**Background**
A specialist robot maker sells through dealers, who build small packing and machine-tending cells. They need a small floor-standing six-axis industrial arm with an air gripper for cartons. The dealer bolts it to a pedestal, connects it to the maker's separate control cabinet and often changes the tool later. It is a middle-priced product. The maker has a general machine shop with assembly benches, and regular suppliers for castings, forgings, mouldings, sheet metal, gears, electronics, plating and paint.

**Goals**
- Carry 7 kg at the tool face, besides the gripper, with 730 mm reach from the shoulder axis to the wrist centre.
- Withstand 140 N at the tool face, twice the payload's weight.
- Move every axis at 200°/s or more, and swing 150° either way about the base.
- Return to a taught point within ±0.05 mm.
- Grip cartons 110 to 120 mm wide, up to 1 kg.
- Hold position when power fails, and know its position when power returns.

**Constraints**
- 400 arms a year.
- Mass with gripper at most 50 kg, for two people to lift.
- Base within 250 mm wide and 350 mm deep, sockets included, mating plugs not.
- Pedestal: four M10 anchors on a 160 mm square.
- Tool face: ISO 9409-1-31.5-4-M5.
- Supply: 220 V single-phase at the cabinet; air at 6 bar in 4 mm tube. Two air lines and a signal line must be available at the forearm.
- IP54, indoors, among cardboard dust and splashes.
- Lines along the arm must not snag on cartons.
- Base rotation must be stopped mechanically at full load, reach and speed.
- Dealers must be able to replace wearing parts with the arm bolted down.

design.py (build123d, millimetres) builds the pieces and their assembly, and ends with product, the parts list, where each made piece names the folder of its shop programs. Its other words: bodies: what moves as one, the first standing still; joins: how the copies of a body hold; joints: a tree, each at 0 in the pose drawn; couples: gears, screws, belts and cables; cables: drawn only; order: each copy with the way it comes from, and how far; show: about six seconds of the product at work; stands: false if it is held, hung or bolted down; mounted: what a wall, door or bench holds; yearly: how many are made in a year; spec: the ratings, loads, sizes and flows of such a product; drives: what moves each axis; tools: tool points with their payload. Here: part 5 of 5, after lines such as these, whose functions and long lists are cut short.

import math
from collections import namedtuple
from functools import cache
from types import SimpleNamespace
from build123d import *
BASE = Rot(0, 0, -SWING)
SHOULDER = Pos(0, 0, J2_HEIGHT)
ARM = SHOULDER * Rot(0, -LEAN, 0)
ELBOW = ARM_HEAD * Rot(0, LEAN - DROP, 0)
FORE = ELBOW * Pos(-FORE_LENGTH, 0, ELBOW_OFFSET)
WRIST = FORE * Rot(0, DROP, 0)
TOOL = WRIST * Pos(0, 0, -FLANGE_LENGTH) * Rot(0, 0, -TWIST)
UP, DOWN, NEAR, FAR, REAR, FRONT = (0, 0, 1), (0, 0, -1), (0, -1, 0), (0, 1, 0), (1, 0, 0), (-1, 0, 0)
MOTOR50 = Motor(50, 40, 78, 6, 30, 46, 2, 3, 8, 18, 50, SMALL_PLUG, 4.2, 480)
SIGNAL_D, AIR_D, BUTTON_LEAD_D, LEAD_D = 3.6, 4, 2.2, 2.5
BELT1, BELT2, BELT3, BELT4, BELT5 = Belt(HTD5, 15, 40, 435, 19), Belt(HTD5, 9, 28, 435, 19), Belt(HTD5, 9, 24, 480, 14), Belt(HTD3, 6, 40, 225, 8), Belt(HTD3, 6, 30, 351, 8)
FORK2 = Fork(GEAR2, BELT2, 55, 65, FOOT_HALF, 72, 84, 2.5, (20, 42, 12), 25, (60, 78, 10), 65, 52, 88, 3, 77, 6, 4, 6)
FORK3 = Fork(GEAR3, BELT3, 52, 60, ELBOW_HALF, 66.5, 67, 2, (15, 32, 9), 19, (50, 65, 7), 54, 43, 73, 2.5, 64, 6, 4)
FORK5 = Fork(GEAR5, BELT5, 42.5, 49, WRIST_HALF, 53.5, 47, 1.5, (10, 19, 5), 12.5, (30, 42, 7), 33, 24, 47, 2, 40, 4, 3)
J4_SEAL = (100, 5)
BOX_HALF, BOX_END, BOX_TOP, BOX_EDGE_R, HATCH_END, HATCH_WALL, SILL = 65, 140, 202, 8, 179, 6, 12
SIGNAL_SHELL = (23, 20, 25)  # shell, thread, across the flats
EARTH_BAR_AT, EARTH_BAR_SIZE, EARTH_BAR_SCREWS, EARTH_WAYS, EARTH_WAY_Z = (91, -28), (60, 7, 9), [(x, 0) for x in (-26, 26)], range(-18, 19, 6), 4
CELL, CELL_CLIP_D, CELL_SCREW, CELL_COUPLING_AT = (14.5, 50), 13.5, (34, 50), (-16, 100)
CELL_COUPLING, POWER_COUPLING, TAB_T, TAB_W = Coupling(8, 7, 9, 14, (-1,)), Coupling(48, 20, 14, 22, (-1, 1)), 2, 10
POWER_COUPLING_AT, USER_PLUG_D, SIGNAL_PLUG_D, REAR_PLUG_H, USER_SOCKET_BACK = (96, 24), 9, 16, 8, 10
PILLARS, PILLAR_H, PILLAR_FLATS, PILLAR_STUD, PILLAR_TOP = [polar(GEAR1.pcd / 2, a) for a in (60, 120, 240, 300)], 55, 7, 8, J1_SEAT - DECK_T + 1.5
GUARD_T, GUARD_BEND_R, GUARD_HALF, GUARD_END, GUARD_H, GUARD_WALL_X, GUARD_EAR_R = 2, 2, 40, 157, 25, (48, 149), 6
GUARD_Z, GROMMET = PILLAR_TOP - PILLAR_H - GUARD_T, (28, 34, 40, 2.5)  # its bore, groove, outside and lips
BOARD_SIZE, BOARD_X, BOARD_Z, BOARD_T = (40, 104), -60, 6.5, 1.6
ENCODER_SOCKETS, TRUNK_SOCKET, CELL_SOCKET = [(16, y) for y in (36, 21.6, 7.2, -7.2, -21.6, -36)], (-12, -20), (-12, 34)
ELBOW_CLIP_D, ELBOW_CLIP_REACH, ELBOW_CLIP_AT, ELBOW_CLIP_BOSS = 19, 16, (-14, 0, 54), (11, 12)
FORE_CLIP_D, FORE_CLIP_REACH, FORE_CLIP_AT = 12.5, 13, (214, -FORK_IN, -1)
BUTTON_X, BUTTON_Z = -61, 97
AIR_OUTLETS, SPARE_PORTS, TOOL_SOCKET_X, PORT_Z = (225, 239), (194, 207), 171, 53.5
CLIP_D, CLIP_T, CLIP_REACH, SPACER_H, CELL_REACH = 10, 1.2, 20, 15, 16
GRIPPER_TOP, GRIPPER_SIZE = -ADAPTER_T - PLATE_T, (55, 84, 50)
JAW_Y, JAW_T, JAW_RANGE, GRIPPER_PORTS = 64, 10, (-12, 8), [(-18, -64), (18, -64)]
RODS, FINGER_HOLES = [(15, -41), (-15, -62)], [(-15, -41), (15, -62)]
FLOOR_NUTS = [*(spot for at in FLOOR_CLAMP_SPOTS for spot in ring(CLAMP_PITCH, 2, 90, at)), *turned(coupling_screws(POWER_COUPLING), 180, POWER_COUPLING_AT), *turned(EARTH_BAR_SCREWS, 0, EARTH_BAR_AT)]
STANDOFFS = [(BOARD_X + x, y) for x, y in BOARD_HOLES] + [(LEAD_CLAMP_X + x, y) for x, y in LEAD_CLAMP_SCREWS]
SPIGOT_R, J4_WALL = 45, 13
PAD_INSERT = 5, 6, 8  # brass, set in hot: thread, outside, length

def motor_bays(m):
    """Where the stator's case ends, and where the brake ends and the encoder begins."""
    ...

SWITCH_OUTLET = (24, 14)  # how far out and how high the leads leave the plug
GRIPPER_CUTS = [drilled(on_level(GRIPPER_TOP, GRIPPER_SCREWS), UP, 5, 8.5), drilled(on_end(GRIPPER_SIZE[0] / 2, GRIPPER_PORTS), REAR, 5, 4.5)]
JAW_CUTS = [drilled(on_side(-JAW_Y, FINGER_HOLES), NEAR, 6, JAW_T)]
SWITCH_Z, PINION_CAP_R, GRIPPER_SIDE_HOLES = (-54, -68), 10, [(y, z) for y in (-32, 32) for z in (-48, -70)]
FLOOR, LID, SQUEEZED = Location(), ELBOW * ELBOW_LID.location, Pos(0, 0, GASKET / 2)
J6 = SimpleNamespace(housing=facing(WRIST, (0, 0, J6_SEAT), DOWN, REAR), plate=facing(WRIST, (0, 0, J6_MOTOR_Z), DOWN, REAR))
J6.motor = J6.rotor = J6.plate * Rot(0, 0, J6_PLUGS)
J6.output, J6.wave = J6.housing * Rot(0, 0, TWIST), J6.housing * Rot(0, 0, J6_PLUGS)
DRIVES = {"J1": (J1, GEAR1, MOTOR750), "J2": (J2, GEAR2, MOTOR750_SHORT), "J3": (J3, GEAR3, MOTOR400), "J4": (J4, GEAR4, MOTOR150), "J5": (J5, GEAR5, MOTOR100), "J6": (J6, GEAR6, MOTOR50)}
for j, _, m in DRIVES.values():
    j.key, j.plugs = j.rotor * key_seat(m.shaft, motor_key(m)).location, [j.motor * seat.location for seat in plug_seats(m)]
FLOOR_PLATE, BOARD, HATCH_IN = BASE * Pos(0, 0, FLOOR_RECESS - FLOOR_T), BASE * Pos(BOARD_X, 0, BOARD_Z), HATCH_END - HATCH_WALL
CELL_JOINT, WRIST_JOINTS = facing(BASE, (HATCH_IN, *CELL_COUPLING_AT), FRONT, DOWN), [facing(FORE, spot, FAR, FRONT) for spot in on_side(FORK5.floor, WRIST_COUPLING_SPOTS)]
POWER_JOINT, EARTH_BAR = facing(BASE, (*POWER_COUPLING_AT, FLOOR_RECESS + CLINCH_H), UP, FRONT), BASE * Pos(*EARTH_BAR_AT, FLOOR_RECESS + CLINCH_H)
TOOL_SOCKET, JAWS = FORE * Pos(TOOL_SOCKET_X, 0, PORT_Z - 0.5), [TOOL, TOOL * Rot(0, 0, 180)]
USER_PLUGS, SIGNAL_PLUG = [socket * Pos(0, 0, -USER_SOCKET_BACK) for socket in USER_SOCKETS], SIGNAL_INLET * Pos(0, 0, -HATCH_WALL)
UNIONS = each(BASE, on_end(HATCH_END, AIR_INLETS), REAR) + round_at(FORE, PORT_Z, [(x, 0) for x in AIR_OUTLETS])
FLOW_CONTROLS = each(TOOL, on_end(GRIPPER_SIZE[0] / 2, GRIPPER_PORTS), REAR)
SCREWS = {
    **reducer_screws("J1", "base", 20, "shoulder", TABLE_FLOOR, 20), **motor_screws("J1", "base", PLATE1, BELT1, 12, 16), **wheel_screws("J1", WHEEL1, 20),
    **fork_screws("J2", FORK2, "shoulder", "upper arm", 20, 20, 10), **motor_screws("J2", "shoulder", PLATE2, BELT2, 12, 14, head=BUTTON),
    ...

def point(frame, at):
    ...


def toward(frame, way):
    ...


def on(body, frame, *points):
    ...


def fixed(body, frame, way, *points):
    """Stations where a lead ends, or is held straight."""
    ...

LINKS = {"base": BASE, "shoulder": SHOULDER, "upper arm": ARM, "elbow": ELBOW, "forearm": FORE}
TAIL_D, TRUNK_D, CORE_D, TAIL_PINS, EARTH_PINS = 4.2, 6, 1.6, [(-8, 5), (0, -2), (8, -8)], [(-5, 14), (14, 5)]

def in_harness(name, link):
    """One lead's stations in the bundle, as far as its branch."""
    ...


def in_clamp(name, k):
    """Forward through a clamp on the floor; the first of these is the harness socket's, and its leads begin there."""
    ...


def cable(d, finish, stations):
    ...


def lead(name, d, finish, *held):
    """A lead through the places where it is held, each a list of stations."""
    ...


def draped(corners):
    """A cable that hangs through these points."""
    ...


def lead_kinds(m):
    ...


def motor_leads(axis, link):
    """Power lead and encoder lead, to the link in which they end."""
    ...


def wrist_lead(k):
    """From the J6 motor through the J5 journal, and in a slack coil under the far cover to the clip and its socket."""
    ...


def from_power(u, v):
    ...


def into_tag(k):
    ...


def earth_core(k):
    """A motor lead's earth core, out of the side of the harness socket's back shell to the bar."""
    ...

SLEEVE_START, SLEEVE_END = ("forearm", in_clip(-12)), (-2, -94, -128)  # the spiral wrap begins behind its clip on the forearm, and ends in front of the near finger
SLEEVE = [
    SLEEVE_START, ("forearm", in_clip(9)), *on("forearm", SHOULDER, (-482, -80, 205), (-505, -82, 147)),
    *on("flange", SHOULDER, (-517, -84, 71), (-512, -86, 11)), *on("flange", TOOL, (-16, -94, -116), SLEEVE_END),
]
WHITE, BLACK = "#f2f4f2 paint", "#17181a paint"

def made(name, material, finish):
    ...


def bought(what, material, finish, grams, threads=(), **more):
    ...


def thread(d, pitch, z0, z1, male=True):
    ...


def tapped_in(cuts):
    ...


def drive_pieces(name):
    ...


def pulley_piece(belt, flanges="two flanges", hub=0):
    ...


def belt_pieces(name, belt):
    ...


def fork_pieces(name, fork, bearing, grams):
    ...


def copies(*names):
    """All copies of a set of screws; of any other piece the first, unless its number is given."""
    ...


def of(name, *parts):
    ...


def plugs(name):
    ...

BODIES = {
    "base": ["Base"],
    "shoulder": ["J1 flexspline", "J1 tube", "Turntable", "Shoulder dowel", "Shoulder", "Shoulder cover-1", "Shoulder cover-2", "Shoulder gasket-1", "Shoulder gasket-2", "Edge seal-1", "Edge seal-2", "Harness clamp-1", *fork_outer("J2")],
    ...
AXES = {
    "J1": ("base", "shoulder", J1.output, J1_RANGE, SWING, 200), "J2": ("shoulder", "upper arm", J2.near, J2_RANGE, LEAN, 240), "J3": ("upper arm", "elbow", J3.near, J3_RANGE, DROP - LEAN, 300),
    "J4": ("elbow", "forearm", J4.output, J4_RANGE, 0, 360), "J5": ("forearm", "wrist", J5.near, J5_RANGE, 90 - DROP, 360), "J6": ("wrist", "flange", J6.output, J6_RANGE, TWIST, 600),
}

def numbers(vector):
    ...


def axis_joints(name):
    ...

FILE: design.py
def axis_couples(name):
    """In the forks the flexspline stands and the housing turns, which adds one to the ratio."""
    fork, g = name in ("J2", "J3", "J5"), DRIVES[name][1]
    gear = {"follows": f"{name} {'rotor' if name == 'J6' else 'input'}", "drive": name, "ratio": g.ratio + 1 if fork else -g.ratio, "between": copies(*of(name, "wave generator", "reducer housing" if fork else "flexspline")), "unit": True}
    belt = {"follows": f"{name} rotor", "drive": f"{name} input", "between": copies(*of(name, "motor pulley", "input pulley" if fork else "wheel")), "belt": f"{name} belt-1"}
    return [gear] if name == "J6" else [gear, belt]


# ---------------------------------------------------------------- order of assembly
def first(*names):
    return {"put": copies(*names)}


def put(names, frame, way, travel):
    return {"put": copies(*([names] if isinstance(names, str) else names)), "from": numbers(toward(frame, way)), "travel": travel}


def led_in(names, frame, *moves):
    """In several straight moves, given from its place outward."""
    return {"put": copies(*([names] if isinstance(names, str) else names)), "path": [numbers(point(frame, move) - frame.position) for move in moves]}


def screw_in(name):
    return put(name, SCREWS[name].places[0], UP, SCREWS[name].length + 12)


def group(name, *steps):
    return {"group": name, "steps": list(steps)}


def reducer_unit(name):
    return of(name, "reducer housing", "flexspline", "wave generator")


def motor_unit(name):
    j = DRIVES[name][0]
    return [first(*of(name, "motor stator", "motor brake", "motor encoder", "motor rotor")), put(f"{name} motor key", j.key, UP, 12)]


def motor_group(name):
    j = DRIVES[name][0]
    return group(f"{name} motor", *motor_unit(name), put(f"{name} plate", j.plate, UP, 30), screw_in(f"{name} motor screw"), put(f"{name} motor pulley", j.plate, UP, 25), screw_in(f"{name} motor set screw"), put(plugs(name), j.plugs[0], UP, 10))


def tensioned(name):
    """The endless belt is hung on the motor's pulley and slid sideways onto the other, which has no flange on that side; then the motor is drawn back and screwed down."""
    return [{"put": copies(f"{name} belt"), "in_place": "wound"}, screw_in(f"{name} plate screw")]


def hollow_group(name):
    j = DRIVES[name][0]
    return group(f"{name} reducer", first(*reducer_unit(name)), put(f"{name} wheel", j.wave, DOWN, 10), screw_in(f"{name} wheel screw"), put(f"{name} tube", j.wave, UP, 85))


def input_pulley(name):
    return [put(f"{name} input pulley", DRIVES[name][0].shaft, UP, 25), screw_in(f"{name} input set screw")]


def input_group(name):
    j = DRIVES[name][0]
    return group(f"{name} input", first(f"{name} shaft"), put(of(name, "shaft bearing inner", "shaft bearing outer"), j.shaft, DOWN, 60), {"put": copies(f"{name} circlip"), "in_place": "opened"}, put(of(name, "shaft key-1", "shaft key-2"), j.keys[0], UP, 12),
                 put(f"{name} bush", j.shaft, UP, 45), *(input_pulley(name) if name != "J2" else []))


def inner_link(name):
    j = DRIVES[name][0]
    return [put(reducer_unit(name), j.near, UP, 60), screw_in(f"{name} housing screw"), put(of(name, "support inner", "support outer"), j.far, UP, 20)]


def fork_closed(name):
    j = DRIVES[name][0]
    return [input_group(name), put(f"@{name} input", j.near, UP, 70), put(f"{name} journal", j.far, UP, 35), screw_in(f"{name} output screw"), screw_in(f"{name} journal screw")]


def covered(name, frame, near, far, gasket):
    return [put(f"{gasket}-2", frame, FAR, 30), put(far, frame, FAR, 40), screw_in(f"{name} far screw"), put(f"{gasket}-1", frame, NEAR, 30), put(near, frame, NEAR, 40), screw_in(f"{name} near screw")]


def finger_fitted(side, k):
    jaw = JAWS[k - 1]
    pad = group(f"{side} pad", first(f"Finger pad-{k}"), put([f"Pad insert-{2 * k - 1}", f"Pad insert-{2 * k}"], jaw, NEAR, 12), put(f"Pad facing-{k}", jaw, FAR, 10))
    return [pad, group(f"{side} finger", first(f"Finger-{k}"), put(f"@{side} pad", jaw, FAR, 20), screw_in(f"{side} pad screw")), put(f"@{side} finger", jaw, NEAR, 30), screw_in(f"{side} finger screw")]


def earthed(way, travel, *tags):
    return [put([f"Earth {part}-{k}" for k in tags], BASE, way, travel) for part in ("washer", "tag", "screw")]


ORDER = [
    first("Base"), put([f"Pillar-{k + 1}" for k in range(len(PILLARS))], BASE, DOWN, 110), hollow_group("J1"), put("@J1 reducer", BASE, UP, 170), screw_in("J1 housing screw"),
    group("stop", first("J1 stop pad"), put("J1 stop pin", BASE, UP, 90)), put("@stop", BASE, UP, 110), put("J1 stop keeper", BASE, UP, 30), screw_in("J1 stop screw"), put("J1 seal", BASE, UP, 10),
    group("turntable", first("Turntable"), put("Shoulder dowel", FLOOR, UP, 15)), put("@turntable", FLOOR, UP, 90), screw_in("J1 output screw"),
    motor_group("J2"), group("shoulder", first("Shoulder"), {"put": ["@J2 motor"], "path": [[0, 0, -30], [0, 17, 0], [0, 0, -125]]}, screw_in("J2 plate screw")), put("@shoulder", FLOOR, UP, 30),
    *({"put": copies("Shoulder screw")[k:k + 2], "path": [[0, 0, 60], [0, 3 * side, 0], [0, 0, 50], [0, 40 * side, 0]]} for k, side in ((0, 1), (2, -1))),
    motor_group("J1"), put("@J1 motor", BASE, REAR, 90), *tensioned("J1"),
    group("guard", first("Belt guard"), put("Grommet", BASE, UP, 8)), led_in("@guard", BASE, (0, 0, -18), (-35, 0, 0), (0, 0, -50)), screw_in("Guard screw"),
    group("upper arm", first("Upper arm"), *inner_link("J2")), put("@upper arm", ARM, UP, 170), *fork_closed("J2"),
    led_in("J2 belt", SHOULDER, (0, -10.8, 0), (0, 0, 55), (0, -20, 0)), *input_pulley("J2"),  # through the cover's opening, with the J2 plate screws slackened again
    hollow_group("J4"), motor_group("J4"),
    group("elbow", first("Elbow"), put("@J4 reducer", ELBOW, FRONT, 60), screw_in("J4 housing screw"), put("@J4 motor", ELBOW, REAR, 140), *tensioned("J4"), *inner_link("J3"), put("Brake button", ELBOW, UP, 25)),
    put("@elbow", ELBOW, (-1, 0, 0.6), 160), *fork_closed("J3"), motor_group("J3"), put("@J3 motor", ARM, NEAR, 120), *tensioned("J3"),
    group("forearm", first("Forearm"), put("J4 seal", FORE, REAR, 10), put(["Air union-3", "Air union-4", "User socket-2"], FORE, UP, 25), screw_in("Port plug")),
    put("@forearm", FORE, FRONT, 40), screw_in("J4 output screw"), put("Hole plug", FORE, FRONT, 12),
    group("J6 drive", *motor_unit("J6"), put("J6 adapter", J6.plate, UP, 25), screw_in("J6 motor screw"), put(reducer_unit("J6"), J6.plate, UP, 25), put("J6 hub washer", J6.plate, UP, 15), screw_in("J6 hub screw")),
    group("wrist", first("Wrist"), put("@J6 drive", WRIST, DOWN, 95), put("Wrist ring", WRIST, DOWN, 25), screw_in("J6 housing screw"), put(plugs("J6"), WRIST, FAR, 30), put("Lead grip", WRIST, FAR, 20),
          put(["J5 stop pad-1", "J5 stop pad-2"], WRIST, FAR, 10), *inner_link("J5"), put("Tool flange", WRIST, DOWN, 10), screw_in("J6 output screw")),
    put("@wrist", FORE, FRONT, 110), *fork_closed("J5"), put("J5 stop pin", FORE, FAR, 20), motor_group("J5"), put("@J5 motor", FORE, NEAR, 105), *tensioned("J5"),
    put("Lead clip", FORE, FAR, 15), screw_in("Lead clip screw"), put(of("Wrist", "power socket", "signal socket"), FORE, FAR, 15), screw_in("Wrist socket screw"),
    # The harness is made up and tried on the floor plate. As that is offered up, its upper ends are drawn through the arm with their plugs on, and clamped link by link at mid-travel
    group("floor", first("Floor plate"), put([f"Standoff-{k + 1}" for k in range(len(STANDOFFS))], BASE, DOWN, 12), put([f"Clinch nut-{k + 1}" for k in range(len(FLOOR_NUTS))], BASE, UP, 5), put("Encoder board", BASE, UP, 10), screw_in("Board screw"),
          put("Lead clamp-1", BASE, UP, 10), put("Lead clamp-2", BASE, UP, 10), screw_in("Lead clamp screw"), put(["Harness socket", "Earth bar"], BASE, UP, 10), screw_in("Harness socket screw"), screw_in("Earth bar screw"),
          put(["Harness clamp-3", "Harness clamp-4"], BASE, UP, 10), screw_in("Floor clamp screw")),
    put("@floor", BASE, DOWN, 30), screw_in("Floor screw"), put("Harness clamp-1", SHOULDER, FAR, 40), screw_in("Shoulder clamp screw"), put("Harness clamp-2", ARM, FAR, 20), screw_in("Arm clamp screw"),
    led_in("Elbow clip", ELBOW, (5, 0, 0), (0, 0, -20), (110, 0, 0)), screw_in("Elbow clip screw"), put("Loop clip", FORE, FAR, 110), screw_in("Loop clip screw"), led_in("User plug-2", FORE, (0, 0, -22), (0, 70, 0)),
    led_in(of("Wrist", "power plug", "signal plug"), FORE, (7.5, 0, 0), (0, 15, 0)),
    group("hatch", first("Base hatch"), put(["Power socket", "Signal socket", "User socket-1", "Air union-1", "Air union-2"], BASE, REAR, 25), screw_in("Power socket screw"), put("Socket cap-1", BASE, REAR, 12), *earthed(FRONT, 45, 1),
          group("cell", first("Cell clip"), put("Cell", BASE, UP, 32)), put("@cell", BASE, FRONT, 45), screw_in("Cell screw"), put("Cell socket", BASE, FRONT, 45), screw_in("Cell socket screw"), put("Cell plug", BASE, UP, 12),
          put(["Signal plug", "User plug-1"], BASE, FRONT, 45)),
    # The hatch stands behind the base, on its service loops, while these are joined
    led_in("Harness plug", BASE, (12, 0, 0), (0, 0, 11), (70, 0, 0)), *earthed(REAR, 20, 2, 3), put("Hatch gasket", BASE, REAR, 40), put("@hatch", BASE, REAR, 40), screw_in("Hatch screw"),
    put(["Edge seal-1", "Edge seal-2"], SHOULDER, UP, 8), *covered("Shoulder", SHOULDER, "Shoulder cover-1", "Shoulder cover-2", "Shoulder gasket"), *covered("Arm", ARM, "Belt cover", "Harness cover", "Arm gasket"), *covered("Forearm", FORE, "Forearm cover-1", "Forearm cover-2", "Forearm gasket"),
    put("Clip spacer", FORE, NEAR, 20), put("Cable clip", FORE, NEAR, 20), screw_in("Forearm clip screw"),
    put("Lid gasket", LID, UP, 30), put("Elbow lid", LID, UP, 40), screw_in("Lid screw"),
    # The tool's dowels are pressed in on the bench, so that no press force goes through J6
    group("adapter", first("Tool adapter"), put("Tool dowel-1", TOOL, DOWN, 12), put("Flange dowel", TOOL, UP, 12)), put("@adapter", TOOL, DOWN, 15), screw_in("Adapter screw"),
    group("gripper", first("Gripper body", "Gripper jaw-1", "Gripper jaw-2", "Reed switch-1", "Reed switch-2"), put(["Tool dowel-2", "Tool dowel-3"], TOOL, UP, 12), put("Tool plate", TOOL, UP, 15), screw_in("Gripper screw")),
    put("@gripper", TOOL, DOWN, 15), screw_in("Tool plate screw"),
    put(["Flow control-1", "Flow control-2"], TOOL, REAR, 12), put("Switch plug", FORE, UP, 15), *finger_fitted("Near", 1), *finger_fitted("Far", 2),
]
GRIPPER = "wide parallel gripper, twin air cylinder, 16 mm bore, 40 mm stroke, 6 bar, with two 24 V reed switches"

product = {
    "name": "Six-axis industrial arm, 7 kg, with air gripper",
    "yearly": 400,
    "pieces": {
        **made("Base", "aluminium A356", BLACK), **made("Base hatch", "aluminium A356", BLACK), **made("Turntable", "aluminium A356", "aluminium"), **made("Floor plate", "aluminium 5052-H32", "aluminium"),
        **{name: made(name, "aluminium A356", WHITE)[name] for name in ("Shoulder", "Shoulder cover", "Upper arm", "Belt cover", "Harness cover", "Elbow", "Elbow lid", "Forearm", "Forearm cover", "Wrist")},
        **{name: made(name, "foam", "light grey foam")[name] for name in ("Hatch gasket", "Shoulder gasket", "Arm gasket", "Lid gasket", "Forearm gasket")},  # closed-cell EPDM
        **{name: made(name, "aluminium 6061-T6", "#dfe4e2 anodised aluminium")[name] for name in ("J1 wheel", "J4 wheel", "J6 adapter", "Tool adapter", "Tool plate", "Finger")},
        **{name: made(name, "acetal (POM)", "white plastic")[name] for name in ("J1 tube", "J4 tube", "Lead clamp")}, **made("Finger pad", "ABS", "white plastic"), **made("Pad facing", "rubber", "light grey rubber"),
        **made("J1 stop pad", "TPU", "yellow plastic"), **made("J1 stop keeper", "mild steel S235", "zinc steel"), **made("J5 stop pad", "TPU", "yellow plastic"), **made("J5 stop pin", "steel C45", "blackened steel"),
        **made("Belt guard", "aluminium 5052-H32", "aluminium"), **made("Lead grip", "rubber", "black rubber"),
        **made("Wrist ring", "aluminium 6061-T6", "#17181a anodised aluminium"), **made("Tool flange", "steel C45", "blackened steel"), **made("Harness clamp", "stainless steel 304", "stainless steel"), **made("Encoder board", "FR4", "green"),
        **{piece: entry for name in DRIVES for piece, entry in drive_pieces(name).items()}, **belt_pieces("J1", BELT1), **belt_pieces("J4", BELT4),
        **fork_pieces("J2", FORK2, 6004, 104), **fork_pieces("J3", FORK3, 6002, 52), **fork_pieces("J5", FORK5, 6800, 26), "J2 motor pulley": pulley_piece(BELT2, "one flange"),
        "Motor plug": bought("keyed servo power plug with cord grip, 6 poles, 250 V, 15 A", "PBT", "orange plastic", 8), "Small motor plug": bought("keyed servo power plug with cord grip, 6 poles, 250 V, 5 A", "PBT", "orange plastic", 3),
        "Encoder plug": bought("keyed flat encoder plug with cord grip, 6 poles, 30 V, 1 A", "PBT", "black plastic", 2),
        "Wrist power plug": bought("keyed in-line plug, 6 poles, 250 V, 5 A", "PA6", "black plastic", 2), "Wrist power socket": bought("keyed in-line socket with screw tab, 6 poles, 250 V, 5 A", "PA6", "black plastic", 2.5),
        "Wrist signal plug": bought("keyed screened in-line plug, 6 poles, 30 V, 1 A", "PA6", "black plastic", 1), "Wrist signal socket": bought("keyed screened in-line socket with screw tab, 6 poles, 30 V, 1 A", "PA6", "black plastic", 1.5),
        "Harness plug": bought("keyed in-line plug, 40 poles, 250 V, 13 A", "PA6", "black plastic", 22), "Harness socket": bought("keyed in-line socket with back shell and two screw tabs, 40 poles, 250 V, 13 A", "PA6", "black plastic", 28),
        "Signal plug": bought("keyed rear plug for the M23 panel socket, 19 poles, 60 V, 3 A", "PBT", "black plastic", 4), "User plug": bought("keyed rear plug for the M16 panel socket, 8 poles, 30 V, 2 A", "PBT", "black plastic", 1),
        "Earth bar": bought("brass earth terminal bar, 7 ways to 4 mm2, with two M4 fixing holes", "brass", "brass", 30), "Earth washer": bought("toothed lock washer DIN 6797 A4.3", "spring steel", "zinc steel", 0.1),
        "Pillar": bought(f"hexagon pillar M4 x {PILLAR_H}, male and female, {PILLAR_FLATS} across the flats", "steel", "zinc steel", 18, [thread(4, 0.7, 0, -PILLAR_STUD), thread(4, 0.7, PILLAR_H, PILLAR_H - 10, False)]),
        "Grommet": bought(f"rubber grommet, bore {GROMMET[0]}, for a {GROMMET[1]} hole in {GUARD_T} mm sheet", "rubber", "black rubber", 4), "Pad insert": {"bought": f"INSERT M{PAD_INSERT[0]}x{PAD_INSERT[2]}"},
        "Elbow clip": bought(f"cushioned P-clip {ELBOW_CLIP_D} mm, 10 wide, M4", "steel", "zinc steel", 7), "Loop clip": bought(f"cushioned P-clip {FORE_CLIP_D} mm, 10 wide, M4", "steel", "zinc steel", 5),
        "Cell plug": bought("keyed in-line plug, 2 poles, 30 V, 1 A", "PA6", "white plastic", 0.6), "Cell socket": bought("keyed in-line socket with screw tab, 2 poles, 30 V, 1 A", "PA6", "white plastic", 1),
        "Edge seal": bought("self-adhesive closed-cell EPDM foam tape 4.5 x 0.8, 135 long", "foam", "light grey foam", 0.1, flexible=True),
        "J1 seal": bought("face seal for a 190 x 198 groove, nbr", "rubber", "black rubber", 7), "J4 seal": bought(f"rotary shaft seal {2 * SPIGOT_R} x {J4_SEAL[0]} x {J4_SEAL[1]}, slim, steel ring, no spring, nbr", "rubber", "black rubber", 14),
        "J1 stop pin": bought("hardened dowel pin DIN 6325 14 x 100", "alloy steel", "ground steel", 120),
        "Hole plug": bought("sealing plug 50 mm, flat head 56", "TPE", "white plastic", 6),
        "Power socket": bought("sealed box receptacle MIL-DTL-5015, insert 28-21, 37 pins, 500 V, 13 A", "aluminium", "nickel", 95),
        "Signal socket": bought("sealed panel socket M23, 19 pins, 60 V, 3 A, M20 thread", "brass", "nickel", 55, [thread(SIGNAL_SHELL[1], 1.5, 0, -HATCH_WALL)]),
        "User socket": bought("panel socket M16, 8 pins, 30 V, 2 A, M12 thread", "brass", "nickel", 22, [thread(12, 1, 0, -6.5), thread(16, 0.75, 22, 14)]),
        "Socket cap": bought("screw cap for M16 socket", "PA6", "dark grey plastic", 3, [thread(16, 0.75, 0, 6, False)]),
        "Switch plug": bought("angled screw plug for M16 socket, 8 pins, 30 V, 2 A, with an outlet for two 3 mm leads", "PA6", "dark grey plastic", 10, [thread(16, 0.75, 0, 6, False)]),
        "Air union": bought("push-in bulkhead union M8 x 1, 4 mm tube, 10 bar", "brass", "nickel", 12, [thread(8, 1, 0, -7)]),
        "Flow control": bought("push-in flow control M5, 4 mm tube, 10 bar", "brass", "nickel", 11, [thread(5, 0.8, 0, -4)]),
        "Brake button": bought("brake release push button M12 x 1, momentary, sunk plunger, two contacts, 24 V, 2 A", "stainless steel 304", "stainless steel", 7, [thread(12, 1, 0, -12)]),
        "Cell": bought("lithium thionyl chloride cell ER14505 3.6 V with short leads", "steel", "purple plastic", 18), "Earth tag": bought("ring terminal M4, 1.5 mm2", "copper", "tin", 1),
        "Cell clip": bought("nylon P-clip 13.5 mm, 10 wide, M4, black", "PA6", "black plastic", 1.2, flexible=True), "Cable clip": bought("nylon P-clip 10 mm, long leg, 10 wide, M4, black", "PA6", "black plastic", 1.1, flexible=True),
        "Clip spacer": bought(f"aluminium round spacer M4 x {SPACER_H}, plain, outside 8", "aluminium", "black anodised aluminium", 1.4), "Lead clip": bought("nylon P-clip 8 mm, 10 wide, M4, black", "PA6", "black plastic", 0.8, flexible=True),
        "Gripper body": bought(GRIPPER, "aluminium", "aluminium", 480, tapped_in(GRIPPER_CUTS)), "Gripper jaw": bought(GRIPPER, "aluminium", "aluminium", 130, tapped_in(JAW_CUTS)), "Reed switch": bought(GRIPPER, "PBT", "light grey plastic", 3),
        "J6 hub washer": bought("large washer ISO 7093 M3, 3.2 x 9 x 0.8", "steel", "zinc steel", 0.35), "Standoff": {"bought": "STANDOFF M3x6"}, "Clinch nut": {"bought": "CLINCH M4"}, "Shoulder dowel": {"bought": "ISO2338 6x16"}, "Flange dowel": {"bought": "ISO2338 5x20"}, "Tool dowel": {"bought": "ISO2338 4x12"},
        **{name: {"bought": f"{s.standard} M{s.d}x{s.length}", "finish": "blackened steel" if name[0] == "J" else "stainless steel"} for name, s in SCREWS.items()},
    },
    "bodies": {body: copies(*names, *(name for name, s in SCREWS.items() if s.body == body)) for body, names in BODIES.items()},
    "joins": [
        *([f"{name}-{k + 1}", "Floor plate-1", "press"] for name, places in (("Standoff", STANDOFFS), ("Clinch nut", FLOOR_NUTS)) for k in range(len(places))),
        ["Shoulder dowel-1", "Turntable-1", "press"], ["Flange dowel-1", "Tool adapter-1", "press"], ["Tool dowel-1", "Tool adapter-1", "press"], ["Tool dowel-2", "Gripper body-1", "press"], ["Tool dowel-3", "Gripper body-1", "press"],  # m6 in H7 is only a tap fit: what keeps these pins is that they are shut in
        ["J4 seal-1", "Forearm-1", "press"], ["Hole plug-1", "Forearm-1", "press"], ["J1 stop pad-1", "J1 stop pin-1", "press"], ["Cell-1", "Cell clip-1", "clamp"], ["Lead grip-1", "Wrist-1", "press"],
        *(join for k in (1, 2) for join in ([f"J5 stop pad-{k}", "Wrist-1", "press"], [f"Edge seal-{k}", "Shoulder-1", "glue"], [f"Pad facing-{k}", f"Finger pad-{k}", "glue"])),
        *([f"{name} plug-1", f"{name} socket-1", "press"] for name in ("Cell", "Harness", "Wrist power", "Wrist signal", "Signal", "User")), ["User plug-2", "User socket-2", "press"],
        ["J5 stop pin-1", "Forearm-1", "press"], *([f"Pad insert-{k + 1}", f"Finger pad-{k // 2 + 1}", "press"] for k in range(4)),
        *([f"{name} support outer-1", f"{link}-1", "press"] for name, link in (("J2", "Upper arm"), ("J3", "Elbow"), ("J5", "Wrist"))),
        *([f"{name} shaft bearing inner-1", f"{name} shaft-1", "press"] for name in ("J2", "J3", "J5")),
        *([plug, f"{name} motor {'stator' if m.plug_at < -motor_bays(m)[0] else 'brake'}-1", "press"] for name, (_, _, m) in DRIVES.items() for plug in plugs(name)),  # the plugs are also screwed to their sockets
    ],
    "joints": [
        *(joint for name in AXES for joint in axis_joints(name)),
        *({"name": f"{side} jaw", "type": "slide", "on": "flange", "moves": f"{side} jaw", "at": numbers(point(jaw, (RODS[0][0], 0, RODS[0][1]))), "axis": numbers(toward(jaw, NEAR)), "range": list(JAW_RANGE)} for side, jaw in zip(("near", "far"), JAWS)),
    ],
    "couples": [couple for name in AXES for couple in axis_couples(name)],
    "drives": [
        *({"joint": name, "by": copies(*of(name, "motor stator", "motor rotor")), "rated": g.rated, "peak": g.peak, "speed": AXES[name][-1], "brake": True} for name, (_, g, _) in DRIVES.items()),
        *({"joint": f"{side} jaw", "by": ["Gripper body-1", f"Gripper jaw-{k}"], "rated": 60, "peak": 73, "speed": 100} for side, k in (("near", 1), ("far", 2))),  # closing force at 5 and 6 bar; a pinion in the gripper keeps the two jaws in step
    ],
    "tools": [{"on": "Tool flange-1", "at": numbers(TOOL.position), "payload_kg": 7}],  # the arm's rating; the gripper itself is for cartons of up to 1 kg
    # Supplies, all from the cabinet, which holds their fuses, and whose two-channel stop circuit takes the torque off the six drives and lets the brakes fall when the cell's guard is opened:
    #   220 V three-phase from each servo amplifier, by the power socket (13 A a pin; 18 phases, 12 for the brakes, 4 for the button and 2 earth take 36 of its 37), three laced black tails of ETFE wire,
    #   the harness plug on the floor and the orange leads, each with three phases, a 0.75 mm2 earth core and a brake pair:
    #     J1, J2 4.2 A (12.6 peak) in 0.75 mm2 and 15 A plugs; J3 2.6 A (7.8) in 0.5 mm2 and a 15 A plug; J4 1.5 A (4.5), J5 1 A (3), J6 0.9 A (2.7) in 0.25 mm2 with thin ETFE insulation and 5 A plugs
    #   24 V, 2 A for the six brakes, each from an output of its own with a varistor, in the same leads
    #   24 V, 10 mA through the two contacts of the release button on the elbow, out and back by two thin grey twin-core leads: while both are shut the cabinet frees the one brake that is chosen on the pendant
    #   5 V, 1 A and a serial pair for each encoder, by the signal socket and its rear plug, the grey trunk, the encoder board and the green leads; 3.6 V, 0.2 mA from the cell, by its plug in the hatch, a resistor and a diode, when that is off
    #   24 V, 2 A user line from the hatch to the socket on the forearm, with a rear plug at each end; from that socket 24 V, 20 mA for the gripper's two switches
    #   Air at 6 bar from a 5/2 valve beside the robot, by two blue tubes to the forearm and two clear ones to the gripper
    #   Earth, one wire to a terminal: from one pin to the hatch's tag and from the other to the base's; from the base's second tag to the earth bar; and from the bar by the six cores to the motors' frames
    #   and so to their links. The longest way, to the wrist, is 2.2 m of 0.75 mm2: 0.06 ohm
    # The harness is made up and tried by itself. Its five plugs for the forearm are at most 14 across and pass the J4 tube one after another, ahead of the two air tubes. To change the J4 belt
    # they are pulled and drawn back into the elbow, and the belt is slipped over them; the J1 belt goes over the lowered guard and the harness's lower ends, which all come off the floor plate.
    # The two J6 leads part under the far forearm cover, so that the wrist is wired and tried by itself too
    # The ties that lace the harness and bind it to its clamps aren't drawn, nor are the clear tubes where they run inside the black spiral wrap
    # That wrap runs from the forearm to the gripper, and is too short for half a turn of J6: it and the gripper would stop J5 and J6 short of the bare arm's ranges
    "cables": [
        *(lead(f"tail {k + 1}", TAIL_D, "black plastic", from_power(*pin), fixed("base", POWER_JOINT, REAR, (-POWER_COUPLING.plug, 10 - 10 * k, 14))) for k, pin in enumerate(TAIL_PINS)),
        *(motor_lead for axis, link in zip(DRIVES, [*LINKS, "forearm"]) for motor_lead in motor_leads(axis, link)),
        *(cable(d, finish, wrist_lead(k)) for k, (d, finish) in enumerate(lead_kinds(MOTOR50))),
        *(lead(name, AIR_D, "blue plastic", fixed("base", inlet, DOWN, (0, 0, -16)), in_clamp(name, 1), in_harness(name, "forearm"), fixed("forearm", outlet, UP, (0, 0, -16))) for name, inlet, outlet in zip(("air 1", "air 2"), UNIONS, UNIONS[2:])),
        lead("user", AIR_D, "grey rubber", fixed("base", USER_PLUGS[0], DOWN, (0, 0, -REAR_PLUG_H)), in_clamp("user", 1), in_harness("user", "forearm"), fixed("forearm", USER_PLUGS[1], UP, (0, 0, -REAR_PLUG_H))),
        *(lead(name, BUTTON_LEAD_D, "grey rubber", in_clamp(name, 0), in_harness(name, "elbow"), fixed("elbow", ELBOW, FRONT, (BUTTON_X + 4.7, y, BUTTON_Z - 17))) for name, y in (("button out", -1.5), ("button back", 1.5))),
        lead("trunk", TRUNK_D, "grey rubber", fixed("base", SIGNAL_PLUG, DOWN, (0, 0, -REAR_PLUG_H)), in_clamp("trunk", 1), fixed("base", BOARD, DOWN, (*TRUNK_SOCKET, BOARD_T + 8))),
        lead("cell tail", LEAD_D, "red rubber", fixed("base", BASE, UP, (HATCH_IN - CLIP_T - CELL_CLIP_D / 2, CELL_SCREW[0] + CELL_REACH - 4, CELL_SCREW[1] + CELL[1] / 2)), fixed("base", CELL_JOINT, REAR, (-CELL_COUPLING.plug, 0, CELL_COUPLING.high / 2))),
        lead("cell", LEAD_D, "red rubber", fixed("base", CELL_JOINT, REAR, (CELL_COUPLING.socket, 0, CELL_COUPLING.high / 2)), in_clamp("cell", 1), fixed("base", BOARD, DOWN, (*CELL_SOCKET, BOARD_T + 7))),
        *(lead(name, LEAD_D, "yellow rubber", from_power(*pin), into_tag(k)) for k, (name, pin) in enumerate(zip(("hatch earth", "base earth"), EARTH_PINS))),
        lead("bar earth", LEAD_D, "yellow rubber", fixed("base", EARTH_BAR, FAR, (EARTH_WAYS[-1], 0, EARTH_WAY_Z)), into_tag(2)),
        *(cable(CORE_D, "yellow rubber", earth_core(k)) for k in range(len(DRIVES))),
        cable(CLIP_D, "black rubber", draped(SLEEVE)),
        *(cable(3, "white rubber", draped(on("forearm", TOOL_SOCKET * Pos(0, 0, 16), (-SWITCH_OUTLET[0], y, SWITCH_OUTLET[1]), (-SWITCH_OUTLET[0] - 6, y, SWITCH_OUTLET[1]), (-52, y - 12, 13), (-78, y - 38, 6)) + [SLEEVE_START])) for y in (-1.6, 1.6)),
        *(cable(AIR_D, "clear", draped(on("forearm", FORE, (x, 0, PORT_Z + 21.5), (x - 1, 0, PORT_Z + 27), *arch) + [SLEEVE_START]))
          for x, arch in zip(AIR_OUTLETS, ([(201, -4, 106), (151, -18, 106), (106, -40, 82)], [(209, -4, 118), (151, -18, 116), (104, -40, 88)]))),
        *(cable(AIR_D, "clear", draped(on("flange", TOOL, SLEEVE_END, (24, -94, -140), (62, y - 46, -134), (90, y - 16, -104), (84, y - 3, -74), (64, y, z)) + on("flange", place, (0, 0, 27)))) for (y, z), place in zip(GRIPPER_PORTS, FLOW_CONTROLS)),
        *(cable(3, "white rubber", draped(on("flange", TOOL, (-GRIPPER_SIZE[0] / 2, 0, z), (-50, -5, z + 6), (-66, -25, z - 8), (-58, -55, z - 24), (-40, -86, -100), (-18, -94, -120), SLEEVE_END))) for z in SWITCH_Z),
    ],
    "order": ORDER,
    "show": [
        {"move": {"near jaw": 8, "far jaw": 8, "J2": 16, "J3": -4, "J5": -12}, "seconds": 1},
        {"move": {"near jaw": -12, "far jaw": -12}, "seconds": 0.4},
        {"move": {"J2": -22, "J3": -8, "J5": -30, "J1": 40, "J4": 60, "J6": -30}, "seconds": 1.2},
        {"move": {"J1": 110, "J2": 16, "J3": -4, "J4": 0, "J5": -12, "J6": -30}, "seconds": 1.4},
        {"move": {"near jaw": 8, "far jaw": 8}, "seconds": 0.4},
        {"move": {"J1": 0, "J2": 0, "J3": 0, "J5": 0, "J6": 0, "near jaw": 0, "far jaw": 0}, "seconds": 1.6},
    ],
    "stands": False,
    "mounted": ["Base-1"],
    "spec": {
        "grams": 38500,
        "volts": 220,
        "ip": 54,
        "loads": [{"on": "Tool flange-1", "newtons": 140, "way": [0, 0, -1], "at": numbers(TOOL.position)}],  # the payload at twice its weight
        "mates": [["Tool flange-1", "PCD 31.5"], ["Base-1", "holes 160"]],
        "flows": [{"of": "air", "bar": 6, "in": numbers(point(inlet, (0, 0, 18))), "out": numbers(point(outlet, (0, 0, 18))), "bore": 2.5} for inlet, outlet in zip(UNIONS[:2], UNIONS[2:])],
    },
}
